**Background**

Police bomb squads approach suspect bags, cars and pipes on foot because the robots on offer are too dear for most regional forces. They need a tracked bomb disposal robot with an arm and gripper, driven from a portable console. A maker of special vehicles will build 25 a year. It has fabrication, machining, paint and electronics shops, and buys castings, mouldings, gears, fluid power, plating and wiring from trade suppliers.

**Goals**

- Lift 8 kg with the arm stretched out ahead, and 20 kg with it folded.
- Reach 1.75 m level, ahead of the axis on which the arm turns, and pick up from the floor.
- Turn the arm 100° to each side.
- Hold anything from a thin plate to an 80 mm pipe.
- Drive at 0.4 m/s, up the van's 20° ramp and over a 150 mm kerb.
- Show the operator the way ahead, the way back and the jaws, by radio or by cable.
- Fire the squad's disruptor through its two-core lead. No single fault may arm it.

**Constraints**

- Stowed in the van: 1,400 mm long, 600 mm wide, 1,100 mm high.
- Robot and console together at most 165 kg; one person carries the console, at most 12 kg.
- 24 V, to suit the van's charger. Three hours on a charge, with driving or arm work about a fifth of the time.
- Rain, splashes and road grit, up to 40 °C. No wading.
- A stop button on the robot cuts every drive. With power off, the robot stays on the ramp and the arm keeps its load.
- Squads replace worn track parts themselves.
- Parts and labour: at most €40,000 for robot and console.

# The design

**What the stretched arm asks for**

The arm sets most sizes. I allow 7 kg for the boom and 6 kg for wrist and gripper. Stretched level, the 8 kg hangs 1.73 m from the elbow. The elbow then needs 78 × 1.73 + 59 × 1.58 + 69 × 0.7 = about 280 N m, and the shoulder about 340 N m. With 20 kg and the arm folded, the elbow needs about 320 N m.

**Reaching 1.75 m from a 1,400 mm bay**

The arm folds back over the deck: a 485 mm lower arm leans rearward and the boom returns forward above it. Stowed like this, the robot is about 1,270 mm long and 940 mm high. With a boom of fixed length the jaws reach 1.59 m. Another 160 mm of boom would give 1.75 m, but would stow at about 1,430 mm. So the boom telescopes by 360 mm and reaches 1.95 m.

The boom is a 50 × 55 × 3 mm aluminium tube, and the inner one is 40 × 45 × 2.5 mm. They slide on acetal pads, with shims picked to suit each pair. At the mouth of the boom the inner tube carries about 120 N m on a section modulus of 5,200 mm³, or 23 MPa.

**Moving the joints: oil or motors**

A worm gearmotor of the size that drives a track gives 35 N m and weighs 6.1 kg. At the shoulder it would need a further stage of about 10:1. Two 40 mm cylinders do that job for 2.8 kg, and one 500 W power pack feeds shoulder, elbow, extension and wrist. I choose oil.

- **Shoulder:** 340 N m on a 122 mm lever takes 11 bar in the two cylinders. Their relief opens at 20 bar pushing.
- **Elbow:** at its shortest lever, 37 mm, 70 bar gives 325 N m. Folded, the lever is 82 mm, so 20 kg is well within reach.
- **Wrist:** 20 kg held level at the tips needs 66 N m. Pushing on its shortest lever, 27 mm, the cylinder gives 491 × 7 × 0.027 = 93 N m at 70 bar.

A counterbalance valve in each work line holds the load with power off. A proportional valve at the bank's inlet sets the speed of each move.

Roll and jaws stay electric, since they lie beyond the last hose. One 40 N m gearmotor closes both jaws through four equal gears. Hooked, rubber-faced tips go round a pipe or through a handle.

**Staying upright with the arm abeam**

The tracks are 528 mm wide over their blocks, so the tipping edge lies 264 mm from the middle. With 8 kg straight out to the side, boom, gripper and load pull over that edge with 27 kg·m. The rest of a 120 kg robot holds with 107 × 0.264 = 28 kg·m. That leaves no margin, since the lower arm leans out as well. A contact in the extension cylinder therefore lets the turret pass 45° only with the boom drawn in, which cuts the pull to 21 kg·m. With 20 kg at that reach it would be 21 + 12 × 1.33 = 37 kg·m, and the robot would fall over. Before release it needs a load and reach limiter that stops turret and arm short of tipping, on a 10° cross slope too, which will shorten the reach abeam.

This also settles the hull and the batteries. Every 10 kg saved low down costs 2.6 kg·m, so an aluminium hull and lithium cells would cost more and stand worse. The hull's shell is welded from 2 and 2.5 mm mild steel, with two 12 V, 35 Ah lead-acid batteries on its floor.

**Turning the arm**

The turret stands on a bought crossed roller bearing, 165 mm outside. On a 10° cross slope the stretched arm needs 340 × sin 10° = 59 N m. The 22 N m worm gearmotor and a 5:1 gear pair give 100 N m, and the worm holds. A dog meets a tongue of the bearing's seat at 112.5° each way. That seat is milled after welding, because welding pulls it out of flat.

**Tracks that a squad can mend**

A moulded rubber belt needs a large mould for 50 belts a year. Duplex 12B chain is a stock size, and each outer link carries a rubber block on two M5 screws. The 110 blocks of a robot make 2,750 a year, which one small mould can supply. A worn block comes off from outside.

The nose wheel sits high, so its blocks clear the ground by 228 mm and a kerb meets the sloping front run. Between the large wheels, two road wheels share the load on a rocker. M8 bolts push the nose axle forward, and its whole travel of 28 mm is worth 42 mm of chain: two pitches and a little more.

Each drive gives 35 N m on a 73 mm pitch radius, so the pair pulls 960 N. At the brief's limit, 153 kg without the console, the ramp asks 1,500 × sin 20° = 513 N, and drag at a tenth of the weight adds 150 N. At 65 rpm the chain runs at 0.5 m/s.

The large sprockets are 7075 aluminium; their hard anodising against grit isn't in the model yet. The small ones are acetal, which needs no coating.

**Making 25 a year**

- **Sheet and plate:** cut by laser, bent where needed, then welded or screwed. This needs no patterns or special dies. Bores that must line up are reamed after welding.
- **Threads deep inside the hull:** tapped in the loose parts, since no tap reaches them later.
- **Pins, axles and housings:** turned or milled from bar.
- **Hood and wrist head:** packers of 1 to 4 mm, picked to fit, take up the spread of welded parts.

**Lines across moving joints**

Two hoses and two cables rise through the turret's 58 mm bore. Below it they lie in a coil of two and a half turns, which winds or unwinds by an eighth. At the telescope the wrist's lines form a flat loop of 47 mm radius, which rolls in a sheet guide. The hoses are laid for bends of 35 mm or more.

**Stopping, and firing only on purpose**

The stop button opens the contactor and cuts the valve coils, the gripper's motors and the track brakes, which then set. The firing circuit runs through the button's second contact and a key on the tail. A chip apart from the processor must also hear a code that the console's key releases. Otherwise the firing store is held empty.

**Assembly and service**

The welded hull takes lamps and sockets first, then the turret motor and the bench-built track drives. Axles, power pack, batteries and electronics tray follow, then wheels and chains. The slewing bearing goes in before the decks and hood close the hull on gaskets. Turret, lower arm with valves, boom, cylinders, wrist and gripper come last. Chain tension is set with the front deck off.

A dead robot has to be hoisted. An eye bolt on the deck would stand in the way of the valves' guard, which passes 11 mm above it at its lowest. So four eyes of 6 mm steel are welded to the hull below deck level, two on the brow and two on the sides above the tracks, each for an 8 mm shackle. At 153 kg, two of them may be left with the whole 1,500 N, or 750 N each on upright slings. Slanting ones pull harder, so their least angle is to be set. A side eye's hole lies 18 mm out, so its 60 mm foot pulls and pushes on the 2.5 mm side with about 750 × 18 / 40 = 340 N.

**Check against the brief**

- **8 kg stretched, 20 kg folded:** met by calculation at elbow, shoulder and wrist, for a load centred at the jaws' tips. The grip on 20 kg is to be tested. Tipping ahead isn't shown: over the front wheels, 0.30 m ahead of the turret's axis, the stretched arm and 8 kg pull with about 27 kg·m. The rest must have its centre of mass at least 27 / 107 = 0.25 m behind those wheels, which is to be worked out, and the limiter must guard this side too.
- **Reach:** met, 1.95 m. With the boom drawn in, the lower arm forward and the gripper plumb, the jaws meet the floor about 0.7 m ahead of the tracks.
- **Turning:** met, 112.5° each way, but past 45° only with the boom in and within the tipping limit.
- **Grip:** to be tested. I estimate a pull-out force of 270 N on an 8 mm plate.
- **Speed and ramp pull:** met, 0.5 m/s and 960 N.
- **Kerb:** to be tested.
- **Views, radio and cable:** three cameras, the radio links and a tether socket at each end are in place. Work by cable is missed until there is a tether: the squads must name its length, and the video's loss over that length is to be worked out. The model has only the sockets. Range is to be tested.
- **Firing safety:** the separate barriers are there; faults are to be tested.
- **Stowed size:** met, about 1,270 × 528 × 940 mm.
- **Mass:** 129 kg estimated, console 9 kg of it, under its 12 kg. A first sum of the pieces runs nearer 148 kg. Both are under 165 kg; to be weighed.
- **24 V:** met, by two 12 V batteries in series; the van charger's plug and current are to be asked of the squads. **Three hours:** to be tested; drained that fast, the batteries give about three quarters of their 35 Ah, or 8.8 A on average. The track motors at 36 A for a fifth of the time take 7.2 A, so the standing load is to be worked out.
- **Rain and grit:** gaskets, seals and a floor drain are in place; to be tested. **40 °C:** warmth takes about 0.06 mm of the acetal wheels' 0.09 mm press on their bearings; bore tolerance and creep are still to be reckoned in. The rest is to be tested.
- **Stop and holding:** met in layout, by brakes, worms and counterbalance valves. On the ramp each drive shaft must hold 513 × 0.073 / 2 = 19 N m; the brakes' torque is to be confirmed by their supplier.
- **Track repair:** met for blocks, replaced singly, and for wheels, each held by a hub cap and one screw. The chain's joining link isn't in the model yet.
- **Cost:** not costed; parts and labour must be priced against the €40,000 before release. Chain of a stock size, lead-acid batteries, brushed motors and laser-cut sheet serve it.

Weak spots still to be mended: the thin sideways margin, no angle sensors in the arm's joints, and a folded boom that can meet the nose if the shoulder comes forward first. Safety from tipping and from such a strike is missed as yet. Before release, angle sensors must halt arm and turret short of a strike. Still to be worked out are the sensors' seats at the joints, their cores in the arm's leads, a measure of the load, and the reach allowed at each turn and slope. The model still lacks the limiter and the angle sensors. The lifting eyes are to be tested under load, and so is the limiter, on a slope, once it is made.

design.py (build123d, millimetres) builds the pieces and their assembly, and ends with product, the parts list, where each made piece names the folder of its shop programs. Its other words: bodies: what moves as one, the first standing still; joins: how the copies of a body hold; joints: a tree, each at 0 in the pose drawn; stops: copies that meet at the end of a range; loops: pins that close a linkage; couples: gears, screws, belts and cables; cables: drawn only; order: each copy with the way it comes from, and how far; show: about six seconds of the product at work; beside: lies by the product; yearly: how many are made in a year; spec: the ratings, loads, sizes and flows of such a product; drives: what moves each axis; tools: tool points with their payload. Part 1 of 6:

FILE: design.py
"""Tracked bomb disposal robot with a hydraulic arm, and its radio console."""

import contextlib
import math
from collections import defaultdict

from build123d import *

# x runs forward from the drive axle, z up from the floor; the robot's right side is -y.

FORK_PLAY = 0.3  # a side, between welded, bent or extruded faces

# ---- Hull
HULL_HALF = 180
SIDE_T = 2.5
INSIDE_HALF = HULL_HALF - SIDE_T
BELLY_T, BELLY_R = 2, 2
TAIL_X, FLOOR_Z = -85, 52
TAIL_CHAMFER, TAIL_LIP = 33, 14
CHIN_X, NOSE_TIP, BROW_X = 712, (850, 295), 768
DECK_Z, DECK_T = 372, 3
DECK_UNDER = DECK_Z - DECK_T
DECK_REAR, DECK_FRONT = -12, 765
RAIL_W, RAIL_T, RAIL_FROM, RAIL_TO = 20, 4, 8, 750
RAIL_Y = INSIDE_HALF - RAIL_W / 2
INNER_DECK_SCREW = (76, 132)
DECK_SCREWS = [(x, RAIL_Y) for x in (55, 76, 206, 335, 355, 531, 706)] + [INNER_DECK_SCREW]
SPLIT_RAIL_Y = 93  # a finger of each rail runs under the decks' split, as far as the turret's felt
GASKET_T, GASKET_SQUEEZE = 2, 0.4  # under every seam of decks and hood, against rain and splashes; the hull does not wade
RAIL_TOP = DECK_UNDER - GASKET_T + GASKET_SQUEEZE
HOOD_X, HOOD_SLOPE, HOOD_L, HOOD_T, HOOD_FLAP = -15, 45, 108, 3, 90
PACKER_T = 2.5  # the play a side of hood and wrist head, for welding, bending and coat; packers picked from 1 to 4 fill it
HOOD_HALF, HOOD_R = HULL_HALF + PACKER_T + HOOD_T, 4
HOOD_GAP, HOOD_SEAL_T, HOOD_SEAL_W = 4, 6, 12  # foam under the hood lies on the tail's lip and the sides' edges
HOOD_BED = DECK_Z - HOOD_X - (HOOD_T + HOOD_GAP) * math.sqrt(2)  # z - x of that lip and those edges
TAIL_TOP = TAIL_X + HOOD_BED
HOOD_LINE = [(HOOD_HALF, -HOOD_FLAP), (HOOD_HALF, 0), (-HOOD_HALF, 0), (-HOOD_HALF, -HOOD_FLAP)]
HOOD_SCREW_AT = (36, 308)
STRAP_T, STRAP_R, STRAP_LAP = 3, 4, 20  # the hood laps on a strap of the rear deck
STRAP_SCREWS = [(-1, y) for y in (-140, 0, 140)]
HOOD_ROW = -52  # the controls' row, down the slope from the hood's top edge
STOP_Y, BEACON_Y, ISOLATOR_Y = 25, -45, -115
CONTROL_HOLE = 22.3  # IEC 60947-5-1 panel hole
RUB_STRIP, RUB_STRIP_Y = (98, 16, 6), 160
WINDOW_UP, WINDOW_Y, WINDOW_D, FIRING_UP = 195, 115, 42, 50
WINDOW_TUBE, WINDOW_WALL, WINDOW_DEPTH = 57, 2, 20  # camera and lamps sit level, in mitred tubes behind the nose's openings
WINDOW_BORE = WINDOW_TUBE - 2 * WINDOW_WALL
NOSE_CLIP_UP, NOSE_CLIP_Y = (116, 88), -168
DRAIN_X, DRAIN_HOLE = 280, 16
CHARGE_AT, CHARGE_BOX, CHARGE_SCREWS = (-138, 207), (60, 66, 30), 44
TAIL_CAMERA_AT, TETHER_AT = (-20, 256), (-158, 138)
SAFETY_KEY_AT = (75, 262)
AERIAL_BLOCK, AERIAL_BLOCK_AT = (54, 32, 22), (-34, 273)
AERIAL_X, AERIAL_SCREWS_X, AERIAL_SINK, AERIAL_L = -14, (2, 18), 7, 213
WELD_NUTS = {5: (10, 4, 7), 8: (14, 6.5, 10.5)}  # DIN 929: flats, height, and the hole that centres it
COAX_HOLE_AT, COAX_HOLE = (-66, 205), 7
HOIST_EYE, HOIST_T, HOIST_HOLE = (60, 18, 14), 6, 14  # foot, the hole's height above it, and the rim's radius
HOIST_SIDE = (100, 335)  # the rear eyes, below the arm's sweep and clear of a track block that is taken off

# ---- Running gear
PITCH, ROLLER, LINKS = 19.05, 12.07, 110  # ISO 606 12B-2
ROW_Y, INNER_W, LINK_W, PLATE_H, PLATE_T, CHAIN_PIN, CHAIN_W = 9.73, 11.68, 15.62, 16.13, 1.8, 5.72, 42.16
SADDLE_L, SADDLE_TOP, SADDLE_T = 18, 14, 5  # the outer links' bridges carry the blocks
SADDLE_W = 38.8
BLOCK_L, BLOCK_W, BLOCK_TOP = 27, 72, 37
BLOCK_H = BLOCK_TOP - SADDLE_TOP
BLOCK_PLATE, BLOCK_SCREWS = (22, 56, 2), ((0, -10), (0, 10))  # the rubber is vulcanised to a steel plate, which is screwed tight on the saddle
TRACK_Y = 228
BIG_TEETH, NOSE_TEETH, SMALL_TEETH, TOOTH_W = 24, 13, 11, 10.8
WHEEL_W = 38
WHEEL_IN, WHEEL_OUT = TRACK_Y - WHEEL_W / 2, TRACK_Y + WHEEL_W / 2
END_FLOAT = 0.2
WHEELBASE, NOSE_Z = 648, 305
ROCKER_X, ROCKER_Z, ROAD_SPREAD, RETURN_Z = 318, 140, 95, 257
ROCKER_IN, ROCKER_T, ROCKER_HUB_D = 184, 8, 34
ROCKER_EDGE = ((36, -30), (26, RETURN_Z - ROCKER_Z + 24))  # of its upper arm
ROCKER_SWING, ROCKER_STOP_UP, ROCKER_STOP = 4, 104, (12, 24, 12)  # the upper arm lands flat on a block each way
AXLE_BOSS_D, AXLE_BOSS_L, AXLE_BOSS_PILOT = 38, 18, 32
SET_SCREW, BOSS_SET_Z = 8, 12  # its thread is cut before welding, and lies clear of the seam
WEB_HOLES, WEB_CIRCLE, WEB_HOLE, WEB_T, WEB_FROM, WEB_TO = 5, 94, 14, 6, 54, 116
CAP_T, CAP_BOSS_H = 3.5, 1.3
BEARINGS = {"6002": (15, 20.4, 32, 9), "6004": (20, 27, 42, 12), "6005": (25, 32, 47, 12)}  # bore, inner ring, outside, width
CIRCLIPS = {10: (9.6, 1, 1.8, 3.3), 12: (11.5, 1, 1.8, 3.3), 14: (13.4, 1, 2.1, 3.5), 16: (15.2, 1, 2.2, 3.7), 20: (19, 1.2, 2.6, 4), 25: (23.9, 1.2, 3, 4.4)}  # DIN 471: groove, thickness, back, lug
TENSION_X, TENSION_Y, TENSION_LUG_T = 742, RAIL_Y - RAIL_W / 2, 8
TENSION_TRAVEL = 28  # worth 42 mm of chain, so a worn one can be shortened by two pitches
SLIDE_X, SLIDE_W, SLIDE_T, SLIDE_BOSS_D, SLIDE_BOSS_L, SLIDE_CLAMP = (-92, 40), 36, 5, 34, 20, -66
SLIDE_SET_Z = (SLIDE_T + SLIDE_BOSS_L) / 2

# ---- Track drives
HOUSING_D, HOUSING_T, HOUSING_NOSE_D, HOUSING_NOSE_L, HOUSING_CIRCLE, HOUSING_PILOT = 96, 21.5, 62, 28.5, 80, 60
SHAFT_D, SHAFT_FROM, SHAFT_COLLAR = 25, 82, 30
INNER_BEARING_Y, OUTER_BEARING_Y, SEAL_Y = 156, 184, 198
DRIVE_KEYS = ((115, 50), (TRACK_Y, 32))  # middle and length; DIN 6885 A 8 x 7
DRIVE_THREAD, AXLE_THREAD = 20, {6: 14, 8: 18}  # depths of the threads for the hub caps' screws
GEARBOX_W, WORM_RISE = 78, 40
GEARBOX_Y = INSIDE_HALF - HOUSING_T - GEARBOX_W / 2

# ---- Inside the hull
PACK_X, PACK_SCREWS = 100, 50
BATTERY, BATTERY_X, BATTERY_Y = (195, 130, 165), 536, 73
BATTERY_FRAME_T, BATTERY_FRAME_W, BATTERY_RODS, BATTERY_BAR = 6, 7, 70, (170, 44, 4)
TRAY_FROM, TRAY_TO, TRAY_Z, TRAY_T, TRAY_R, TRAY_LIP = -50, 190, 211, 4, 5, 28
TRAY_SPACER = 5  # the tray passes the weld nuts; its spacers are picked to suit the welded hull
TRAY_HALF = INSIDE_HALF - TRAY_SPACER
TRAY_LINE = [(-TRAY_HALF, TRAY_LIP - TRAY_T), (-TRAY_HALF, -TRAY_T), (TRAY_HALF, -TRAY_T), (TRAY_HALF, TRAY_LIP - TRAY_T)]
TRAY_SCREW_X, TRAY_SCREW_Z = (-32, 170), 224
BOARD, BOARD_AT, BOARD_HOLES, BOARD_T, STANDOFF_H = (170, 124), (98, 96), (160, 114), 1.6, 10
TRAY_WINDOWS = {BOARD_AT: (136, 96), (140, -18): (56, 72)}  # to save weight
BOARD_PLUGS = {"supply": (-73, -40), "stop": (-76, -20), "beacon": (-76, -5), "radio": (-76, 14), "video": (-76, 35), "tether": (-55, 54), "firing": (-30, 55), "key": (22, 55), "camera": (50, 55)}
BOARD_PLUGS |= {"driver": (-48, -54), "contactor": (-28, -54), "turret": (25, -54), "wrist": (74, -32), "valves": (76, 3), "lamps": (76, 28), "brakes": (76, 43)}
MODULE_FOOT = 3
MODULES = {"Track driver": (140, 90, 42), "Contactor": (76, 42, 56), "Main fuse": (76, 28, 26), "Fuse block": (76, 28, 26), "Radio modem": (104, 48, 24), "Video link": (104, 48, 22), "Console battery": (194, 124, 35), "Diplexer": (64, 30, 16)}
TRAY_MODULES = {"Track driver": [(110, -115, 0)], "Contactor": [(60, -22, 0)], "Fuse block": [(-20, -10, 90)], "Radio modem": [(-22, 105, 90)], "Video link": [(-18, -110, 90)]}
BAR_MODULES = {"Main fuse": [(0, 0, 0)]}

# ---- Turret
TURRET_X = 345
BRIDGE_W, BRIDGE_LEG, BRIDGE_T, BRIDGE_R, BRIDGE_Z, BRIDGE_HOLE = 180, 42, 5, 6, 315, 126
BRIDGE_LINE = [(BRIDGE_W / 2, -BRIDGE_LEG), (BRIDGE_W / 2, 0), (-BRIDGE_W / 2, 0), (-BRIDGE_W / 2, -BRIDGE_LEG)]
SLEW = dict(bore=80, outside=165, width=22, race=124, roller=8.8, holes=10, inner=97, outer=148, thread=5, head=9.5, sink=5.4)
SLEW_MODULE, SLEW_TEETH, PINION_TEETH, SLEW_FACE, SLEW_BORE = 2, 90, 18, 14, 66
PINION_Y = SLEW_MODULE * (SLEW_TEETH + PINION_TEETH) / 2
SLEW_MOTOR_HOLES, PINION_BORE, PINION_W = (52, 40), 14, 16
SEAT_D, SEAT_BORE, SEAT_T, SEAT_SINK = 172, 128, 10, 2  # the slewing ring's seat is milled flat and to size after welding
SEAT_FIT = SLEW["outside"] + 0.15
SEAT_EARS, SEAT_EAR_ANGLE = 190, 54  # two bolts through its ears hold it in place for welding and milling
RING_Z = BRIDGE_Z + SEAT_T - SEAT_SINK
SLEW_RANGE, TONGUE_ANGLE, TONGUE_R, DOG_R, DOG_T = 112.5, 15, 54, (41, 61), 6  # a dog under the inner ring meets a tongue of the seat
GEAR_Z = RING_Z + SLEW["width"]
HUB_Z = GEAR_Z + 1 + SLEW_FACE
HUB_D, HUB_T, HUB_CIRCLE, HUB_SCREWS, HUB_PILOT, CABLE_BORE = 150, 14, 130, 6, 70, 58
DISC_Z, DISC_D, DISC_T = HUB_Z + HUB_T, 270, 8
FELT_T = 3  # squeezed by a third
HUB_PILOT_H, BORE_GROMMET_T, GROMMET_GRIP, LINES_X = 2.5, 6, 0.6, -14  # the grommet stands just proud of the disc, so no water gathers on it
GEAR_RECESS = (116, 162, 7)  # inner and outer diameter and depth, to save weight
TURRET_LINES = {"valves": (-16.5, 8), "pressure": (-5.5, 7), "return": (5.5, 7), "wrist": (16.5, 8)}  # place across the bore and diameter
SLACK_R, SLACK_Z, SLACK_PITCH, SLACK_TURNS = 58, 160, 10, 2.5  # the lines' coil under the bridge
CHEEK_IN, CHEEK_T, CHEEK_TAB = 38.6, 8, (80, 110)
SHOULDER_Z = 407
PIN_FLAT, KEEPER_TO, KEEPER_W, KEEPER_T, KEEPER_SCREWS, KEEPER_ANGLE = 10.5, 45, 16, 3, (22, 37), 200
HORN = (163, 72)  # the lift cylinders' pin, from the shoulder

# ---- Arm
PIVOT_D, BUSH_D, EYE_PIN, SMALL_PIN, WRIST_PIN = 20, 23, 16, 10, 12
PIN_PLAY, PRESS = 0.04, 0.03
BEARING_PRESS = 0.02  # an N7 seat in light alloy; tighter would close the play of the balls
ARM_L, ARM_ANGLE, ARM_IN, ARM_T, ARM_UNDER = 485, 152, 26.5 + FORK_PLAY, 10, -24
ARM_OUT = ARM_IN + ARM_T
LIFT_EYE, FOLD_FOOT = (490, 95), (27, 56)  # cylinder pins, along and above the lower arm
WEB_U, ARM_WEB_T, WEB_SLOTS = (95, 440), 6, {126: (42, 26), 188: (60, 26)}
ARM_TIES, ARM_TIE_D, TIE_THREAD = ((85, -11), (155, -11)), 12, 12
LEAD_CLIPS = ((205, -2), (420, -2))
LIFT_Y, EYE_W, SPACER_BORE = 72, 16, 16.25
STUB_FLANGE_D, STUB_FLANGE_T, STUB_CIRCLE = 46, 6, 35
VALVE_U, VALVE_PITCH, VALVE_N, VALVE_SCREWS = 334, 47, -50, (150, 30)
# The valves' guard and terminal box: x along the arm from the middle of the bank, y up from the web's underside
GUARD_LINE, GUARD_HALF, GUARD_LIP, GUARD_LIP_TO, GUARD_T = [(-84, -98), (74, -98), (112, -60), (112, -30)], 90, 25, 68, 2
GUARD_SCREWS = [(x, z) for x in (-60, 44) for z in (-18, 18)]
BOOM_RISE, BOOM_N, BOOM_W, BOOM_H, BOOM_WALL, BOOM_FROM, BOOM_TO = 6, 73, 50, 55, 3, -32, 856
ELBOW_PLATE_T, FOLD_EYE = 8, (112, 18)
INNER_W_TUBE, INNER_H, INNER_WALL, INNER_FROM, INNER_TO = 40, 45, 2.5, 190, 1044
PAD_D, PAD_T, PAD_STUD, FRONT_PAD_U = 26, 1.3, 18, 828
PAD_SHIM = 0.5  # picked from 0.1 to 1 to suit each pair of tubes and the pads' wear, for 0.2 of play a side
REAR_PAD_U, REACH_FOOT_U, REACH_CLOSED, REACH_STROKE = 212, -14, 459, 360
HEAD_T, HEAD_SCREW_U, TIP_PLUG_L = 6, (984, 1026), 76
WRIST_AT, WRIST_DROOP, WRIST_LEVER, WRIST_LEVER_ANGLE = (1072, 164), -10, 55, -140
CHANNEL_FROM, CHANNEL_TO, CHANNEL_TOP, CHANNEL_H, CHANNEL_WALL = 742, 1010, 158, 45, 3
CHANNEL_W, HEAD_REAR = INNER_W_TUBE + 2 * PACKER_T, 964
TILT_FOOT = (762, 138)
HOSE_CLIPS_AT = ((150, 18), (380, 18), (600, 5), (780, -8), (846, -8))
CLIPS, CLIP_T = {"Hose clip": (17, 15), "Lead clip": (8, 10), "Wire clip": (5, 13), "Coupling clip": (26, 20)}, 1.6  # P-clips: bore, and its reach from the screw
# The wrist's lines cross the telescope in a loop, which rolls between the floor and the roof of a guide on the head's left
GUIDE_TO, GUIDE_FLOOR, GUIDE_ROOF, GUIDE_Y, GUIDE_LEDGE, GUIDE_T = 960, 33, 150, 57, 25, 2
GUIDE_LINE = [(GUIDE_FLOOR, GUIDE_LEDGE - GUIDE_Y), (GUIDE_FLOOR, -GUIDE_Y), (GUIDE_ROOF, -GUIDE_Y), (GUIDE_ROOF, -CHANNEL_W / 2)]
LOOP_U, LOOP_CLIP_AT, COUPLING_CLIP_AT = 945, (750, 122.5), (750, 90)
# Cylinders: bore, barrel, rod, stroke, pin, length closed, barrel's end, base eye's width, ports, port bosses' height, tie-rod ribs' spacing and diameter.
# Each stroke ends with its joint's range, so the pistons are the arm's stops.
LIFT = dict(bore=40, tube=48, rod=18, stroke=264, pin=EYE_PIN, closed=354, front=336, foot=EYE_W, ports=(32, 305), boss=11, ribs=(36, 10))
FOLD = dict(bore=40, tube=48, rod=18, stroke=192, pin=EYE_PIN, closed=375.5, front=280, foot=48, ports=(32, 255), boss=6)
TILT = dict(bore=25, tube=31, rod=12, stroke=96, pin=SMALL_PIN, closed=262, front=205, foot=CHANNEL_W - 2 * CHANNEL_WALL - 1, ports=(35, 188), boss=15)
REACH = dict(bore=25, tube=32, rod=16, stroke=REACH_STROKE, pin=SMALL_PIN, closed=REACH_CLOSED, front=435)
FOLD_EYE_W = 30

# ---- Wrist and gripper: x forward and y up from the wrist pin
LINK_FOOT_W, LINK_HEAD_W, LINK_LUG_W, LINK_SHOULDER, LINK_FRONT = 50, CHANNEL_W - 2 * (1 + FORK_PLAY), 12, -64, 58
ROLL_X, ROLL_BOX_X, ROLL_BOX_W, ROLL_TOP, ROLL_FLOOR, ROLL_UNDER, ROLL_LID_T = 92, (44, 128), 74, -69, -116, -124, 5
ROLL = dict(bore=20, outside=70, width=12, race=41.5, roller=4.8, holes=6, inner=28, outer=57, thread=3, head=6.5, sink=3.3)
ROLL_MOTOR_HOLES, ROLL_MOTOR_RISE = (28, 28), 18
LINK_SCREWS = ((51, -76), (51, -109))
LID_SCREWS = ((66, 31), (66, -31), (120, 31), (120, -31))
SPINDLE_FLANGE = 3
GRIP_TOP = ROLL_UNDER - ROLL["width"] - SPINDLE_FLANGE
SLEEVE_X, SLEEVE_W, SLEEVE_H, SLEEVE_WALL = (-16, 76), 100, 96, 2
SLEEVE_SCREW_X, SLEEVE_SCREW_DY = (4, 60), 39
GRIP_MID = GRIP_TOP - SLEEVE_H / 2
CASE_X, CASE_T, CASE_WALL, COVER_T, BULKHEAD_T = 42, 28, 7.6, 6, 12
PALM_X = CASE_X + CASE_T + COVER_T
PALM_L, PALM_H, PALM_W, FACE_T = 40, 36, 82, 6
PALM_SCREW_Y, PALM_SCREW_Z = -149, 32
JAW_Y, JAW_Z, JAW_L, JAW_W, JAW_T, JAW_PAD_T = -212, 28, 74, 38.6, 11, 3
HOOK_AT, HOOK_R, HOOK_FLANK, JAW_SHUT = (38, 66), 5, 30, 165  # the tips hook inward, round a pipe or through a handle
JAW_MODULE, JAW_TEETH, JAW_FACE, JAW_SHAFT = 1.5, 21, 18, 12  # one mesh bears the motor's whole peak
JAW_JOURNAL = JAW_SHAFT - 0.08  # it runs in bushes of three pieces
IDLER_Z = JAW_MODULE * JAW_TEETH / 2
IDLER_Y = JAW_Y + math.sqrt((2 * IDLER_Z) ** 2 - (JAW_Z - IDLER_Z) ** 2)
JAW_MOTOR_D, JAW_MOTOR_L, JAW_MOTOR_CIRCLE = 62, 112, 50
# The motor's gear slides on a key DIN 6885 A 5 x 5, between the shaft's collar and a bush that carries the shaft's end
MOTOR_SHAFT, MOTOR_KEY, MOTOR_BUSH_D, MOTOR_PILOT, MOTOR_HUB_D, MOTOR_HUB_L = 14, 22, 16, 32, 27, 5
GRIP_CAMERA_AT, GRIP_LEAD_AT, CAMERA_LEAD_AT = (-22, -178), (-38.5, -183), (2, -183)
BRACKET_W, BRACKET_T, BRACKET_R, BRACKET_LEG, BRACKET_SCREWS = 28, 3, 4, 19, ((-7, 13), (7, 13))
CAMERA_TILT, CAMERA_OUT = 35, 37  # it looks down and back at the jaws' tips

# ---- Console: x from the hinge toward the latches
CONSOLE_AT, CONSOLE_TURN = (496, -1006), -33
CASE, CASE_R, CASE_SHELL, LID_H, LID_OPEN, HINGE_OUT = (324, 446, 88), 22, 5, 80, 123, 7
PANEL_Z, PANEL_T, BEZEL_DEPTH = 74, 2, 46
PANEL_SCREWS = [(x, y) for x in (-143, 143) for y in (-195, 0, 195)]
SCREEN, SCREEN_X = (230, 306), 8  # the window, 1 mm clear of a 15 inch 4:3 display all round
SCREEN_BODY, SCREEN_EARS, SCREEN_SCREWS = (260, 332, 26), (220, 362, 5), (200, 348)  # the screws go into ears beside the LCD module
TOGGLES = ((-39, 178), (-39, 134), (-39, 90), (10, 46), (102, 50), (120, -2), (10, -44), (35, -127), (75, -96), (118, -79), (72, -148))
RED_TOGGLES = ((-86, -62), (-86, -97), (-86, -137), (-86, -170), (57, 46), (57, -29))
JOYSTICK_AT, JOYSTICK_SCREWS, DIMMER_AT = (85, 130), 40, (-68, 12)
FIRING_AT, FIRING_BOX, METER_AT, METER_BOX = (-92, 132), (54, 124, 14), (-33, -104), (46, 172, 9)
CONSOLE_BOARD, CONSOLE_BOARD_AT, CONSOLE_BOARD_HOLES = (110, 120), (-70, 0), (100, 110)
CONSOLE_PLUGS = {"battery": (-48, -30), "panel": (-48, 2), "screen": (-48, 34), "radio": (-20, 53), "joystick": (20, 53), "video": (-20, -53), "tether": (20, -53), "switches A": (48, 24), "switches B": (48, -24)}
CONSOLE_MODULES = {"Console battery": [(72, 0, 90)], "Radio modem": [(60, 140, 0)], "Video link": [(60, -140, 0)], "Diplexer": [(-85, 150, 90)]}  # the battery balances the open lid
PANEL_HOLE = 12.2
CASE_SOCKET_AT, CASE_AERIAL_AT, SCREEN_LEAD_AT, CASE_PAD_Z = (-27, 36), (-45, 50), (-140, 100), 12
SOCKET_FLANGE, SOCKET_SCREWS = (28, 36, 3), (20, 28)

# ---- Screws: pitch, clearance hole, and each standard's head diameter, head height and key
THREAD_PITCH = {3: 0.5, 4: 0.7, 5: 0.8, 6: 1, 8: 1.25, 10: 1.5}
CLEAR = {3: 3.4, 4: 4.5, 5: 5.5, 6: 6.6, 8: 9, 10: 11}
HEADS = {
    "ISO4762": {3: (5.5, 3, 2.5), 4: (7, 4, 3), 5: (8.5, 5, 4), 6: (10, 6, 5), 8: (13, 8, 6), 10: (16, 10, 8)},
    "ISO7380": {3: (5.7, 1.65, 2), 4: (7.6, 2.2, 2.5), 5: (9.5, 2.75, 3), 6: (10.5, 3.3, 4), 8: (14, 4.4, 5)},
    "ISO10642": {d: (2.24 * d, 0.62 * d, key) for d, key in ((3, 2), (4, 2.5), (5, 3), (6, 4), (8, 5), (10, 6))},
}
LEAD_IN = 0.5
ON_FLOOR = (Align.CENTER, Align.CENTER, Align.MIN)
HANGING = (Align.CENTER, Align.CENTER, Align.MAX)


# ---------------------------------------------------------------- drawing aids


def polar(r, angle, about=(0, 0)):
    return (about[0] + r * math.cos(math.radians(angle)), about[1] + r * math.sin(math.radians(angle)))


def circle_of(d, count, first=0, about=(0, 0)):
    return [polar(d / 2, first + 360 * k / count, about) for k in range(count)]


def corners_of(size, about=(0, 0)):
    return [(about[0] + i * size[0] / 2, about[1] + j * size[1] / 2) for i in (-1, 1) for j in (-1, 1)]


def facing(point, normal):
    return Location(Plane(origin=point, z_dir=normal))


def rounded(*corners):
    """A flat outline through corners (x, y) or (x, y, radius)."""
    turns = []
    for before, corner, after in zip(corners[-1:] + corners[:-1], corners, corners[1:] + corners[:1]):
        p, radius = Vector(*corner[:2]), corner[2] if len(corner) > 2 else 0
        a, b = (Vector(*before[:2]) - p).normalized(), (Vector(*after[:2]) - p).normalized()
        half = math.radians(a.get_angle(b)) / 2
        turns.append([p + a * radius / math.tan(half), p + (a + b).normalized() * (radius / math.sin(half) - radius), p + b * radius / math.tan(half)] if radius else [p])
    edges = []
    for this, following in zip(turns, turns[1:] + turns[:1]):
        edges += [Edge.make_three_point_arc(*this)] if len(this) > 1 else []
        edges += [Edge.make_line(this[-1], following[0])] if (this[-1] - following[0]).length > 1e-6 else []
    face = Face(Wire(edges))
    return face if face.normal_at().Z > 0 else -face


def bent_strip(points, t, r):
    """The section of a sheet whose outside runs through the points and turns left at each bend."""
    p = [Vector(*q) for q in points]
    left = [(b - a).normalized().rotate(Axis.Z, 90) for a, b in zip(p, p[1:])]
    inner = [q + (m + n) * (t / (1 + m.dot(n))) for q, m, n in zip(p, left[:1] + left, left + left[-1:])]
    bend = lambda k, radius: radius if 0 < k < len(p) - 1 else 0
    return rounded(*[(q.X, q.Y, bend(k, r + t)) for k, q in enumerate(p)], *[(q.X, q.Y, bend(k, r)) for k, q in enumerate(inner)][::-1])


def half_section(*points):
    """The half section (radius, z) of a round piece, ready to revolve about z."""
    return Plane.XZ * rounded(*points)


def drill(d, depth):
    Cylinder(d / 2, depth, align=HANGING, mode=Mode.SUBTRACT)


def tap(d, depth):
    """A blind thread, with the tap drill's hole and point below it."""
    core = (d - THREAD_PITCH[d]) / 2
    floor = -depth - 2.5 * THREAD_PITCH[d]
    section = half_section((0, 0), (d / 2, 0), (d / 2, -depth), (core, -depth), (core, floor), (0, floor - 0.6 * core))
    add(Solid.revolve(section, 360, Axis.Z), mode=Mode.SUBTRACT)


def countersink(d, depth):
    head = HEADS["ISO10642"][d][0] / 2
    section = half_section((0, 0), (head, 0), (CLEAR[d] / 2, CLEAR[d] / 2 - head), (CLEAR[d] / 2, -depth), (0, -depth))
    add(Solid.revolve(section, 360, Axis.Z), mode=Mode.SUBTRACT)


def hub_keyway(bore, width, rise, length):
    """A keyway toward +x through a hub that stands on z = 0."""
    Box(bore / 2 + rise, width, length, align=(Align.MIN, Align.CENTER, Align.MIN), mode=Mode.SUBTRACT)


def key_seat(d, z, length, width, depth):
    """The outline of a shaft's keyway toward +x, at its floor."""
    r, run = width / 2, length / 2
    return Plane(origin=(d / 2 - depth, 0, z), x_dir=(0, 0, 1), z_dir=(1, 0, 0)) * rounded((-run, -r, r), (run, -r, r), (run, r, r), (-run, r, r))


BACKLASH = 0.1


def gear_outline(module, teeth):
    """Involute teeth of 20 degrees, a tooth toward +x."""
    pitch, pressure = module * teeth / 2, math.radians(20)
    base, root, tip = pitch * math.cos(pressure), pitch - 1.25 * module, pitch + module
    involute = lambda a: math.tan(a) - a
    half = lambda r: math.degrees(math.pi / 2 / teeth - BACKLASH / 2 / pitch + involute(pressure) - involute(math.acos(min(base / r, 1))))
    start, edges = max(base, root), []
    for k in range(teeth):
        at = lambda r, side, k=k: Vector(*polar(r, 360 * k / teeth + side * half(r)))
        for side in (-1, 1):
            edges.append(Edge.make_three_point_arc(at(start, side), at(0.6 * start + 0.4 * tip, side), at(tip, side)))
            edges += [Edge.make_line(at(root, side), at(start, side))] if start > root else []
        edges.append(Edge.make_three_point_arc(at(tip, -1), at(tip, 0), at(tip, 1)))
        edges.append(Edge.make_three_point_arc(at(root, 1), Vector(*polar(root, 360 * (k + 0.5) / teeth)), at(root, -1, k + 1)))
    face = Face(Wire(edges))
    return face if face.normal_at().Z > 0 else -face


# ---------------------------------------------------------------- the track's path


def pitch_radius(teeth):
    return PITCH / 2 / math.sin(math.pi / teeth)


AXLE_Z = BLOCK_TOP + pitch_radius(BIG_TEETH)
ROAD_Z = BLOCK_TOP + pitch_radius(SMALL_TEETH)


def track_path(nose_x):
    """Each run and the wrap that follows it, in pitches, from under the drive sprocket forward."""
    wheels = [((0, AXLE_Z), BIG_TEETH), ((WHEELBASE, AXLE_Z), BIG_TEETH), ((nose_x, NOSE_Z), NOSE_TEETH), ((ROCKER_X, RETURN_Z), SMALL_TEETH)]
    runs = []
    for (a, m), (b, n) in zip(wheels, wheels[1:] + wheels[:1]):
        span, step = math.dist(a, b), pitch_radius(m) - pitch_radius(n)
        heading = math.degrees(math.atan2(b[1] - a[1], b[0] - a[0]) + math.asin(step / span))
        runs.append((polar(pitch_radius(m), heading - 90, a), heading, math.sqrt(span**2 - step**2) / PITCH, b, n))
    return [(*run, (following[1] - run[1]) % 360 / 360 * run[4]) for run, following in zip(runs, runs[1:] + runs[:1])]


NOSE_X = 797
for _ in range(30):  # the nose axle is set forward until the chain is taut
    NOSE_X += (LINKS - sum(part[2] + part[5] for part in track_path(NOSE_X))) * PITCH / 1.5


def track_pins():
    """Where the chain's pins lie, and the angle of a roller on each wheel that it wraps."""
    pins, seats, passed = [], [], -((ROCKER_X - ROAD_SPREAD) / PITCH % 1)  # a roller lies under each road wheel
    for start, heading, run, centre, teeth, wrap in track_path(NOSE_X):
        pins += [polar((k - passed) * PITCH, heading, start) for k in range(math.ceil(passed), math.ceil(passed + run))]
        passed += run
        angle = lambda k: heading - 90 + (k - passed) * 360 / teeth
        pins += [polar(pitch_radius(teeth), angle(k), centre) for k in range(math.ceil(passed), math.ceil(passed + wrap))]
        seats.append(angle(math.ceil(passed)))
        passed += wrap
    return pins[:LINKS], seats


TRACK_PINS, (FRONT_SEAT, NOSE_SEAT, RETURN_SEAT, DRIVE_SEAT) = track_pins()
LINK_PLACES = [Location(((p[0] + q[0]) / 2, (p[1] + q[1]) / 2, 0), (0, 0, math.degrees(math.atan2(q[1] - p[1], q[0] - p[0])))) for p, q in zip(TRACK_PINS, TRACK_PINS[1:] + TRACK_PINS[:1])]
SMALL_WHEELS = [(ROCKER_X + side * ROAD_SPREAD, ROAD_Z, -90) for side in (-1, 1)] + [(ROCKER_X, RETURN_Z, RETURN_SEAT)]
BELLY_LINE = [polar(TAIL_LIP, HOOD_SLOPE, (TAIL_X, TAIL_TOP)), (TAIL_X, TAIL_TOP), (TAIL_X, FLOOR_Z + TAIL_CHAMFER), (TAIL_X + TAIL_CHAMFER, FLOOR_Z), (CHIN_X, FLOOR_Z), NOSE_TIP, (BROW_X, DECK_Z)]
NOSE_SLOPE = math.degrees(math.atan2(NOSE_TIP[1] - FLOOR_Z, NOSE_TIP[0] - CHIN_X))


def on_nose(up, y):
    x, z = polar(up, NOSE_SLOPE, (CHIN_X, FLOOR_Z))
    return Pos(x, y, z) * Rot(0, 180 - NOSE_SLOPE, 0)


def on_tail(y, z):
    return Pos(TAIL_X, y, z) * Rot(0, -90, 0)


def module_screws(name):
    return [(side * (MODULES[name][0] / 2 - 6), 0) for side in (-1, 1)]


def module_holes(layout):
    return [polar(x, turn, (a, b)) for name, spots in layout.items() for a, b, turn in spots for x, _ in module_screws(name)]


# ---------------------------------------------------------------- hull


AERIAL_SCREWS = [(AERIAL_BLOCK_AT[0] + x, AERIAL_BLOCK_AT[1]) for x in AERIAL_SCREWS_X]
HOOD_SCREWS = [*AERIAL_SCREWS, HOOD_SCREW_AT]
BOSSED_AXLES = {"Front axle": (WHEELBASE, AXLE_Z), "Rocker axle": (ROCKER_X, ROCKER_Z)}


def make_hull_side():
    edge = BELLY_T + BELLY_R
    brow_x = BROW_X + DECK_T * (NOSE_TIP[0] - BROW_X) / (DECK_Z - NOSE_TIP[1])
    with BuildPart() as side:
        with BuildSketch():
            add(rounded((TAIL_X, TAIL_TOP), *[(*p, edge) for p in BELLY_LINE[2:-1]], (brow_x, DECK_UNDER), (DECK_UNDER - HOOD_BED, DECK_UNDER)))
            with Locations((0, AXLE_Z)):
                Circle(HOUSING_NOSE_D / 2 + 0.15, mode=Mode.SUBTRACT)
            with Locations(*circle_of(HOUSING_CIRCLE, 4, 45, (0, AXLE_Z))):
                Circle(CLEAR[8] / 2, mode=Mode.SUBTRACT)
            with Locations(*BOSSED_AXLES.values()):
                Circle(AXLE_BOSS_PILOT / 2 + 0.15, mode=Mode.SUBTRACT)
            with Locations((NOSE_X, NOSE_Z)):
                SlotCenterToCenter(TENSION_TRAVEL, PIVOT_D + 0.3, mode=Mode.SUBTRACT)
            with Locations(*[(x, TRAY_SCREW_Z) for x in TRAY_SCREW_X]):
                Circle(CLEAR[4] / 2, mode=Mode.SUBTRACT)
            with Locations(*HOOD_SCREWS):
                Circle(WELD_NUTS[5][2] / 2, mode=Mode.SUBTRACT)
            with Locations((NOSE_X + SLIDE_CLAMP, NOSE_Z)):
                Circle(WELD_NUTS[8][2] / 2, mode=Mode.SUBTRACT)
            with Locations(COAX_HOLE_AT):
                Circle(COAX_HOLE / 2, mode=Mode.SUBTRACT)
        extrude(amount=SIDE_T)
    return side.part


def make_hull_belly():
    with BuildPart() as belly:
        extrude(Plane.XZ * bent_strip(BELLY_LINE, BELLY_T, BELLY_R), amount=INSIDE_HALF, both=True)
        with BuildSketch(Plane(on_nose(WINDOW_UP, 0))):
            with GridLocations(0, WINDOW_Y, 1, 3):
                SlotOverall(round(WINDOW_BORE / math.sin(math.radians(NOSE_SLOPE))), WINDOW_BORE)
        extrude(amount=-BELLY_T, mode=Mode.SUBTRACT)
        with Locations(on_nose(FIRING_UP, 0), on_tail(*TETHER_AT)):
            drill(16.3, BELLY_T)
        with Locations(*[on_nose(rise, NOSE_CLIP_Y) for rise in NOSE_CLIP_UP]):
            drill(CLEAR[3], BELLY_T)
        with Locations(on_tail(*TAIL_CAMERA_AT)):
            drill(10.3, BELLY_T)
        with Locations(on_tail(*SAFETY_KEY_AT)):
            drill(CONTROL_HOLE, BELLY_T)
        with Locations(on_tail(*CHARGE_AT)):
            drill(20, BELLY_T)
            with Locations((-CHARGE_SCREWS / 2, 0), (CHARGE_SCREWS / 2, 0)):
                drill(CLEAR[4], BELLY_T)
        with Locations(*[(PACK_X, side * PACK_SCREWS / 2, FLOOR_Z + BELLY_T) for side in (-1, 1)]):
            drill(CLEAR[8], BELLY_T)
        with Locations((DRAIN_X, 0, FLOOR_Z + BELLY_T)):
            drill(DRAIN_HOLE, BELLY_T)
    return belly.part


def make_window_tube():
    """z runs forward and x down; the mitred end lies on the inside of the nose."""
    with BuildPart() as tube:
        with BuildSketch():
            Circle(WINDOW_TUBE / 2)
            Circle(WINDOW_BORE / 2, mode=Mode.SUBTRACT)
        extrude(amount=2 * WINDOW_DEPTH)
        split(bisect_by=Plane(Pos(0, 0, WINDOW_DEPTH) * Rot(0, 90 - NOSE_SLOPE, 0)), keep=Keep.BOTTOM)
    return tube.part


def make_window_seat():
    with BuildPart() as seat:
        with BuildSketch():
            Circle(WINDOW_TUBE / 2)
            Circle(WINDOW_D / 2 + 0.25, mode=Mode.SUBTRACT)
        extrude(amount=WINDOW_WALL)
    return seat.part


def make_axle_boss():
    bore, pilot, r = SHAFT_D / 2, AXLE_BOSS_PILOT / 2, AXLE_BOSS_D / 2
    with BuildPart() as boss:
        outside = [(pilot - LEAD_IN, -SIDE_T), (pilot, LEAD_IN - SIDE_T), (pilot, 0), (r, 0), (r, AXLE_BOSS_L - LEAD_IN), (r - LEAD_IN, AXLE_BOSS_L)]
        revolve(half_section(*outside, (bore + LEAD_IN, AXLE_BOSS_L), (bore, AXLE_BOSS_L - LEAD_IN), (bore, LEAD_IN - SIDE_T), (bore + LEAD_IN, -SIDE_T)), Axis.Z)
        with Locations(facing((r, 0, BOSS_SET_Z), (1, 0, 0))):
            drill(6, r)
    return boss.part


def make_rocker_stop():
    with BuildPart() as stop:
        Box(*ROCKER_STOP)
    return stop.part


def make_hoisting_eye():
    """Its foot lies along x, and y points away from the hull."""
    foot, rise, r = HOIST_EYE
    with BuildPart() as eye:
        extrude(rounded((-foot / 2, 0), (foot / 2, 0), (r, rise + r, r), (-r, rise + r, r)), amount=HOIST_T / 2, both=True)
        with Locations((0, rise, HOIST_T / 2)):
            drill(HOIST_HOLE, HOIST_T)
    return eye.part


def deck_strip(t, hole):
    """The left one; the right one is turned over."""
    with BuildPart() as strip:
        with BuildSketch():
            with Locations(((RAIL_FROM + RAIL_TO) / 2, RAIL_Y)):
                Rectangle(RAIL_TO - RAIL_FROM, RAIL_W)
            for x, y in ((INNER_DECK_SCREW[0], INNER_DECK_SCREW[1] - RAIL_W / 2), (TURRET_X, SPLIT_RAIL_Y)):
                with Locations((x, y)):
                    Rectangle(RAIL_W, RAIL_Y - y, align=(Align.CENTER, Align.MIN))
            with Locations(*DECK_SCREWS):
                Circle(hole / 2, mode=Mode.SUBTRACT)
        extrude(amount=t)
    return strip.part


def make_deck_rail():
    return deck_strip(RAIL_T, 5)


def make_deck_gasket():
    return deck_strip(GASKET_T, CLEAR[5])


def brow_strip(width, t):
    with BuildPart() as strip:
        with BuildSketch():
            Rectangle(width, 2 * INSIDE_HALF, align=(Align.MIN, Align.CENTER))
        extrude(amount=t)
    return strip.part


def make_brow_rail():
    slope = math.atan2(DECK_Z - NOSE_TIP[1], NOSE_TIP[0] - BROW_X)
    return brow_strip(BROW_X + (DECK_Z - RAIL_TOP) / math.tan(slope) - BELLY_T / math.sin(slope) - RAIL_TO, RAIL_T)


def make_brow_gasket():
    return brow_strip(BROW_X - RAIL_TO, GASKET_T)


def under_hood_seam(depth):
    corner = (HOOD_X + depth * math.tan(math.radians(HOOD_SLOPE / 2)), DECK_Z - depth)
    return [(RAIL_FROM, corner[1]), corner, polar(STRAP_LAP, 180 + HOOD_SLOPE, corner)]


STRAP_LINE, HOOD_GASKET_LINE = under_hood_seam(DECK_Z - RAIL_TOP), under_hood_seam(DECK_Z - RAIL_TOP - GASKET_T)


def hood_strip(line, t, r, half):
    with BuildPart() as strip:
        extrude(Plane.XZ * bent_strip(line, t, r), amount=half, both=True)
        with Locations(*[(*p, line[0][1]) for p in STRAP_SCREWS]):
            drill(CLEAR[4], t)
    return strip.part


def make_hood_strap():
    return hood_strip(STRAP_LINE, STRAP_T, STRAP_R, INSIDE_HALF - 1)


def make_hood_gasket():
    return hood_strip(HOOD_GASKET_LINE, GASKET_T, STRAP_R + STRAP_T, INSIDE_HALF)


def deck(x0, x1, strap_screws=()):
    with BuildPart() as cover:
        with BuildSketch():
            with Locations(((x0 + x1) / 2, 0)):
                RectangleRounded(x1 - x0, 2 * HULL_HALF, 2)
            with Locations((TURRET_X, 0)):
                Circle(HUB_D / 2 + 2, mode=Mode.SUBTRACT)
            with Locations(*[(x, side * y) for x, y in DECK_SCREWS if x0 < x < x1 for side in (-1, 1)]):
                Circle(CLEAR[5] / 2, mode=Mode.SUBTRACT)
            for p in strap_screws:
                with Locations(p):
                    Circle(CLEAR[4] / 2, mode=Mode.SUBTRACT)
        extrude(amount=DECK_T)
    return cover.part


def make_rear_deck():
    return deck(DECK_REAR, TURRET_X - 0.3, STRAP_SCREWS)


def make_front_deck():
    return deck(TURRET_X + 0.3, DECK_FRONT)


FLAP_SCREWS = [polar(math.dist(p, (HOOD_X, DECK_Z)), math.degrees(math.atan2(p[1] - DECK_Z, p[0] - HOOD_X)) - HOOD_SLOPE) for p in HOOD_SCREWS]


def make_hood():
    with BuildPart() as hood:
        extrude(Plane.YZ * bent_strip(HOOD_LINE, HOOD_T, HOOD_R), amount=HOOD_L, dir=(-1, 0, 0))
        with Locations(*[(HOOD_ROW, y, 0) for y in (STOP_Y, BEACON_Y, ISOLATOR_Y)]):
            drill(CONTROL_HOLE, HOOD_T)
        with Locations(*[facing((x, HOOD_HALF, z), (0, 1, 0)) for x, z in FLAP_SCREWS]):
            drill(CLEAR[5], 2 * HOOD_HALF)
    return hood.part


def make_hood_packer():
    """It is pushed up between flap and hull until it is flush with the flap's edges."""
    (rear, high), low = FLAP_SCREWS[0], -HOOD_FLAP
    with BuildPart() as packer:
        with BuildSketch():
            add(rounded((0, low), (0, low + 20, 3), (rear - 10, high + 12, 6), (rear - 10, low, 3)))
            with Locations(*FLAP_SCREWS):
                Circle(CLEAR[6] / 2, mode=Mode.SUBTRACT)
        extrude(amount=PACKER_T)
    return packer.part


def make_hood_seal():
    """A U, whose arms narrow to pass the strap and meet its gasket."""
    foot = 1 - round((HOOD_X - TAIL_X) * math.sqrt(2) + HOOD_T + HOOD_GAP)
    outer, strap = HULL_HALF + 0.5, -STRAP_LAP - 3
    half = [(foot, outer), (0, outer), (0, INSIDE_HALF), (strap, INSIDE_HALF), (strap, outer - HOOD_SEAL_W), (foot + HOOD_SEAL_W, outer - HOOD_SEAL_W, 4)]
    with BuildPart() as seal:
        extrude(rounded(*half, *[(x, -y, *r) for x, y, *r in half[::-1]]), amount=HOOD_SEAL_T)
    return seal.part


def make_rub_strip():
    with BuildPart() as strip:
        with BuildSketch():
            RectangleRounded(*RUB_STRIP[:2], 3)
        extrude(amount=RUB_STRIP[2])
    return strip.part


def make_aerial_block():
    with BuildPart() as block:
        Box(*AERIAL_BLOCK, align=ON_FLOOR)
        with Locations(facing((AERIAL_X, AERIAL_BLOCK[1] / 2, AERIAL_BLOCK[2] / 2), (0, 1, 0))):
            drill(10, AERIAL_BLOCK[1])
        with Locations(*[(x, 0, AERIAL_BLOCK[2]) for x in AERIAL_SCREWS_X]):
            drill(CLEAR[5], AERIAL_BLOCK[2])
            drill(10, AERIAL_SINK)
    return block.part


def make_turret_bridge():
    with BuildPart() as bridge:
        extrude(Plane.XZ * bent_strip(BRIDGE_LINE, BRIDGE_T, BRIDGE_R), amount=INSIDE_HALF, both=True)
        drill(BRIDGE_HOLE, BRIDGE_T)
        with Locations(*circle_of(SLEW["outer"], SLEW["holes"], 90)):
            drill(7, BRIDGE_T)  # under the seat's threads
        with Locations(*circle_of(SEAT_EARS, 2, SEAT_EAR_ANGLE)):
            drill(CLEAR[6], BRIDGE_T)
        with Locations((0, PINION_Y)):
            drill(42, BRIDGE_T)  # the pinion passes; the motor is shifted in its holes to set the backlash
        with Locations((-35, -130), (35, -130)):
            drill(60, BRIDGE_T)  # to save weight
        with Locations(*corners_of(SLEW_MOTOR_HOLES, (0, PINION_Y))):
            drill(CLEAR[6], BRIDGE_T)
    return bridge.part


def make_tension_lug():
    reach = RAIL_TOP - RAIL_T - NOSE_Z  # up to the deck rail, which takes the bolt's moment off the hull's side
    wall = INSIDE_HALF - TENSION_Y
    with BuildPart() as lug:
        extrude(rounded((11, -11, 4), (11, wall), (-reach, wall), (-reach, 0), (-11, -11)), amount=TENSION_LUG_T / 2, both=True)
        with Locations((0, 0, TENSION_LUG_T / 2)):
            drill(8, TENSION_LUG_T)
    return lug.part


def make_nose_slide():
    """It carries the nose axle, covers its slot, and is clamped to the hull's side once the chain is taut."""
    half = SLIDE_W / 2
    with BuildPart() as carrier:
        with BuildSketch():
            add(rounded((SLIDE_X[0], -half, 8), (SLIDE_X[1], -half, half), (SLIDE_X[1], half, half), (SLIDE_X[0], half, 8)))
            with Locations((SLIDE_CLAMP, 0)):
                SlotCenterToCenter(TENSION_TRAVEL, CLEAR[8], mode=Mode.SUBTRACT)
        extrude(amount=SLIDE_T)
        Cylinder(SLIDE_BOSS_D / 2, SLIDE_BOSS_L, align=ON_FLOOR)
        with Locations((0, 0, SLIDE_BOSS_L)):
            drill(PIVOT_D, SLIDE_BOSS_L)
        with Locations(facing((SLIDE_BOSS_D / 2, 0, SLIDE_SET_Z), (1, 0, 0))):
            drill(6, SLIDE_BOSS_D / 2)
    return carrier.part


def make_battery_frame():
    with BuildPart() as frame:
        with BuildSketch():
            RectangleRounded(BATTERY[0] + 1 + 2 * BATTERY_FRAME_W, BATTERY[1] + 1 + 2 * (BATTERY_Y + BATTERY_FRAME_W), 6)
            with Locations((0, -BATTERY_Y), (0, BATTERY_Y)):
                RectangleRounded(BATTERY[0] + 1, BATTERY[1] + 1, 3, mode=Mode.SUBTRACT)
        extrude(amount=BATTERY_FRAME_T)
        with Locations(*[(side * BATTERY_RODS, 0, BATTERY_FRAME_T) for side in (-1, 1)]):
            drill(6, BATTERY_FRAME_T)
    return frame.part


def make_battery_bar():
    with BuildPart() as bar:
        with BuildSketch():
            RectangleRounded(*BATTERY_BAR[:2], 6)
            with Locations((-BATTERY_RODS, 0), (BATTERY_RODS, 0)):
                Circle(CLEAR[6] / 2, mode=Mode.SUBTRACT)
        extrude(amount=BATTERY_BAR[2])
        with Locations(*[(*p, BATTERY_BAR[2]) for p in module_holes(BAR_MODULES)]):
            drill(4, BATTERY_BAR[2])
    return bar.part


def make_electronics_tray():
    with BuildPart() as tray:
        extrude(Plane.YZ.offset(TRAY_FROM) * bent_strip(TRAY_LINE, TRAY_T, TRAY_R), amount=TRAY_TO - TRAY_FROM, dir=(1, 0, 0))
        with BuildSketch():
            for at, size in TRAY_WINDOWS.items():
                with Locations(at):
                    RectangleRounded(*size, 10)
        extrude(amount=-TRAY_T, mode=Mode.SUBTRACT)
        with Locations(*module_holes(TRAY_MODULES)):
            drill(4, TRAY_T)
        with Locations(*corners_of(BOARD_HOLES, BOARD_AT)):
            drill(3, TRAY_T)
        with Locations(*[facing((x, INSIDE_HALF, TRAY_SCREW_Z - TRAY_Z), (0, 1, 0)) for x in TRAY_SCREW_X]):
            drill(4, 2 * INSIDE_HALF)
    return tray.part


def circuit_board(size, holes):
    with BuildPart() as board:
        with BuildSketch():
            Rectangle(*size)
            with Locations(*corners_of(holes)):
                Circle(1.6, mode=Mode.SUBTRACT)
        extrude(amount=BOARD_T)
    return board.part


def make_controller_board():
    return circuit_board(BOARD, BOARD_HOLES)


# ---------------------------------------------------------------- running gear


def tip_radius(teeth):
    return round(pitch_radius(teeth) + 4, 1)

def tooth_gap(teeth):
    """One gap toward +x as ISO 606 draws it: the tip, flank and seat points of its upper half, and the seat's floor."""
    seat, flank, p = 0.51 * ROLLER, 0.12 * ROLLER * (teeth + 2), pitch_radius(teeth)
    half = 70 - 45 / teeth
    end, centre = polar(seat, 180 - half, (p, 0)), polar(seat + flank, 180 - half, (p, 0))
    far, r = math.hypot(*centre), tip_radius(teeth) + 0.3
    tip = polar(r, math.degrees(math.atan2(centre[1], centre[0]) - math.acos((far**2 + r**2 - flank**2) / (2 * far * r))))
    middle = sum(math.degrees(math.atan2(q[1] - centre[1], q[0] - centre[0])) for q in (end, tip)) / 2
    return tip, polar(flank, middle, centre), end, (p - seat, 0)


def sprocket_blank(teeth, bore):
    """Two rows of teeth on a hub; bore: the half section of the hole, from the outer face inward."""
    tip, hub = tip_radius(teeth), math.floor(pitch_radius(teeth) * math.cos(math.pi / teeth) - PLATE_H / 2 - 1)
    rim = [(hub - 1, -WHEEL_W / 2), (hub, 1 - WHEEL_W / 2)]
    for row in (-ROW_Y, ROW_Y):
        near, far = row - TOOTH_W / 2, row + TOOTH_W / 2
        rim += [(hub, near), (tip - 7, near), (tip, near + 1.8), (tip, far - 1.8), (tip - 7, far), (hub, far)]
    with BuildPart() as blank:
        revolve(half_section(*rim, (hub, WHEEL_W / 2 - 1), (hub - 1, WHEEL_W / 2), *bore), Axis.Z)
    return blank.part


def bearing_bore(bearing, tight):
    _, _, outside, width = BEARINGS[bearing]
    r, face = (outside - tight) / 2, WHEEL_W / 2
    half = [(r + LEAD_IN, face), (r, face - LEAD_IN), (r, face - width), (outside / 2 - 2.5, face - width)]
    return half + [(x, -z) for x, z in half[::-1]]


def sprocket(teeth, bore, keyed=False):
    tip, flank, end, floor = tooth_gap(teeth)
    low = lambda q: (q[0], -q[1])
    with BuildPart() as wheel:
        add(sprocket_blank(teeth, bore))
        with BuildSketch(mode=Mode.PRIVATE) as gap:
            with BuildLine():
                ThreePointArc(tip, flank, end)
                ThreePointArc(end, floor, low(end))
                ThreePointArc(low(end), low(flank), low(tip))
                Polyline(low(tip), (tip[0] + 2, -tip[1]), (tip[0] + 2, tip[1]), tip)
            make_face()
        with BuildSketch():
            with PolarLocations(0, teeth):
                add(gap.sketch)
        extrude(amount=WHEEL_W, both=True, mode=Mode.SUBTRACT)
        if teeth == BIG_TEETH:
            with BuildSketch(Plane.XY.offset(-WHEEL_W / 2)):  # hollowed from the hull's side
                Circle(WEB_TO / 2)
                Circle(WEB_FROM / 2, mode=Mode.SUBTRACT)
            extrude(amount=WHEEL_W - WEB_T, mode=Mode.SUBTRACT)
        if keyed:
            with Locations(*[(*p, WHEEL_W / 2) for p in circle_of(WEB_CIRCLE, WEB_HOLES, 36)]):
                drill(WEB_HOLE, WEB_T)
            with Locations((0, 0, -WHEEL_W / 2)):
                hub_keyway(SHAFT_D, 8, 3.3, WHEEL_W)
    return wheel.part


def make_drive_sprocket():
    r, face = SHAFT_D / 2, WHEEL_W / 2
    return sprocket(BIG_TEETH, [(r + LEAD_IN, face), (r, face - LEAD_IN), (r, LEAD_IN - face), (r + LEAD_IN, -face)], keyed=True)


def make_front_sprocket():
    return sprocket(BIG_TEETH, bearing_bore("6004", BEARING_PRESS))


ACETAL_PRESS = 0.09  # still tight 25 C warmer; the rib between the two bearings holds the wheel along its axle


def make_nose_sprocket():
    return sprocket(NOSE_TEETH, bearing_bore("6002", ACETAL_PRESS))


def make_small_sprocket():
    return sprocket(SMALL_TEETH, bearing_bore("6002", ACETAL_PRESS))


def hub_cap(d, boss, screw):
    hole, top = CLEAR[screw] / 2, CAP_BOSS_H + CAP_T
    with BuildPart() as cap:
        revolve(half_section((hole, 0), (boss / 2, 0), (boss / 2, CAP_BOSS_H), (d / 2, CAP_BOSS_H), (d / 2, top - 1.5), (d / 2 - 1.5, top), (hole, top)), Axis.Z)
    return cap.part


def make_drive_cap():
    return hub_cap(86, 36, 10)


def make_front_cap():
    return hub_cap(86, 26, 8)


def make_rocker_cap():
    return hub_cap(66, 30, 8)


def make_nose_cap():
    return hub_cap(58, 20, 6)


def make_small_cap():
    return hub_cap(46, 20, 6)


def groove(d, z):
    """The four corners of a circlip's groove that begins at z."""
    floor, width = CIRCLIPS[d][0] / 2, CIRCLIPS[d][1] + 0.1
    return [(d / 2, z), (floor, z), (floor, z + width), (d / 2, z + width)]


def through_axle(bar, seat, shoulder, screw, ring=HULL_HALF):
    """One ring on the right places it, and set screws hold it, whatever the welded hull's width."""
    end = WHEEL_OUT + END_FLOAT
    half = [(bar / 2, shoulder - 0.3), (bar / 2 - 0.3, shoulder), (seat / 2, shoulder), (seat / 2, end - LEAD_IN), (seat / 2 - LEAD_IN, end), (0, end)]
    with BuildPart() as axle:
        revolve(half_section(*groove(bar, ring), *half, *[(r, -z) for r, z in half[::-1]]), Axis.Z)
        with Locations((0, 0, end), facing((0, 0, -end), (0, 0, -1))):
            tap(screw, AXLE_THREAD[screw])
    return axle.part


def make_front_axle():
    return through_axle(SHAFT_D, BEARINGS["6004"][0] - 0.01, WHEEL_IN, 8)


def make_rocker_axle():
    return through_axle(SHAFT_D, PIVOT_D - PIN_PLAY, ROCKER_IN - 1, 8)


def make_nose_axle():
    return through_axle(PIVOT_D, BEARINGS["6002"][0] - 0.01, WHEEL_IN, 6, HULL_HALF + SLIDE_BOSS_L)


STUB_PILOT = 14


def make_wheel_stub():
    seat, shoulder = (BEARINGS["6002"][0] - 0.01) / 2, WHEEL_IN - ROCKER_IN - ROCKER_T
    end, pilot = shoulder + WHEEL_W + END_FLOAT, STUB_PILOT / 2 - 0.1
    with BuildPart() as stub:
        revolve(half_section((0, 2 - ROCKER_T), (pilot - LEAD_IN, 2 - ROCKER_T), (pilot, 2.5 - ROCKER_T), (pilot, 0), (10, 0), (10, shoulder), (seat, shoulder), (seat, end - LEAD_IN), (seat - LEAD_IN, end), (0, end)), Axis.Z)
        with Locations((0, 0, end)):
            tap(6, AXLE_THREAD[6])
    return stub.part


def make_rocker_plate():
    low = ROAD_Z - ROCKER_Z
    half = [(64, low - 22, 30), (ROAD_SPREAD + 24, low - 22, 20), (ROAD_SPREAD + 24, low + 24, 20), (*ROCKER_EDGE[0], 75), (*ROCKER_EDGE[1], 22)]
    with BuildPart() as plate:
        with BuildSketch():
            add(rounded((0, low - 4, 120), *half, *[(-x, y, r) for x, y, r in half[::-1]]))
            Circle(ROCKER_HUB_D / 2 - 1.9, mode=Mode.SUBTRACT)
            with Locations(*[(x - ROCKER_X, z - ROCKER_Z) for x, z, _ in SMALL_WHEELS]):
                Circle(STUB_PILOT / 2, mode=Mode.SUBTRACT)
        extrude(amount=ROCKER_T)
    return plate.part


ROCKER_FLOAT = 0.5  # between the outer bush's flange and the coated cap
ROCKER_HUB_FROM, ROCKER_HUB_TO = ROCKER_IN + 0.5, WHEEL_OUT + END_FLOAT - ROCKER_FLOAT - 1.5


def make_rocker_hub():
    r, bore, length, step = ROCKER_HUB_D / 2, (BUSH_D - PRESS) / 2, ROCKER_HUB_TO - ROCKER_HUB_FROM, ROCKER_IN + ROCKER_T - ROCKER_HUB_FROM
    with BuildPart() as hub:
        revolve(half_section((bore + LEAD_IN, 0), (r - 2, 0), (r - 2, step), (r, step), (r, length - LEAD_IN), (r - LEAD_IN, length), (bore + LEAD_IN, length), (bore, length - LEAD_IN), (bore, LEAD_IN)), Axis.Z)
    return hub.part


def make_block_plate():
    with BuildPart() as plate:
        with BuildSketch():
            RectangleRounded(*BLOCK_PLATE[:2], 3)
            with Locations(*BLOCK_SCREWS):
                Circle(CLEAR[5] / 2, mode=Mode.SUBTRACT)
        extrude(amount=BLOCK_PLATE[2])
    return plate.part


def make_track_block():
    half, seat = BLOCK_L / 2, BLOCK_PLATE[2]
    with BuildPart() as block:
        extrude(Plane.XZ * rounded((-half, 0), (half, 0), (half - 1.5, BLOCK_H, 9), (1.5 - half, BLOCK_H, 9)), amount=BLOCK_W / 2, both=True)
        extrude(Plane.YZ * rounded((-BLOCK_W / 2, 0), (BLOCK_W / 2, 0), (BLOCK_W / 2 - 1, BLOCK_H + 1), (1 - BLOCK_W / 2, BLOCK_H + 1)), amount=BLOCK_L, both=True, mode=Mode.INTERSECT)
        with BuildSketch():
            RectangleRounded(*BLOCK_PLATE[:2], 3)
        extrude(amount=seat, mode=Mode.SUBTRACT)
        with Locations(*[(*p, seat) for p in BLOCK_SCREWS]):
            Cone(5.2, 5.6, BLOCK_H - seat, align=ON_FLOOR, mode=Mode.SUBTRACT)
    return block.part
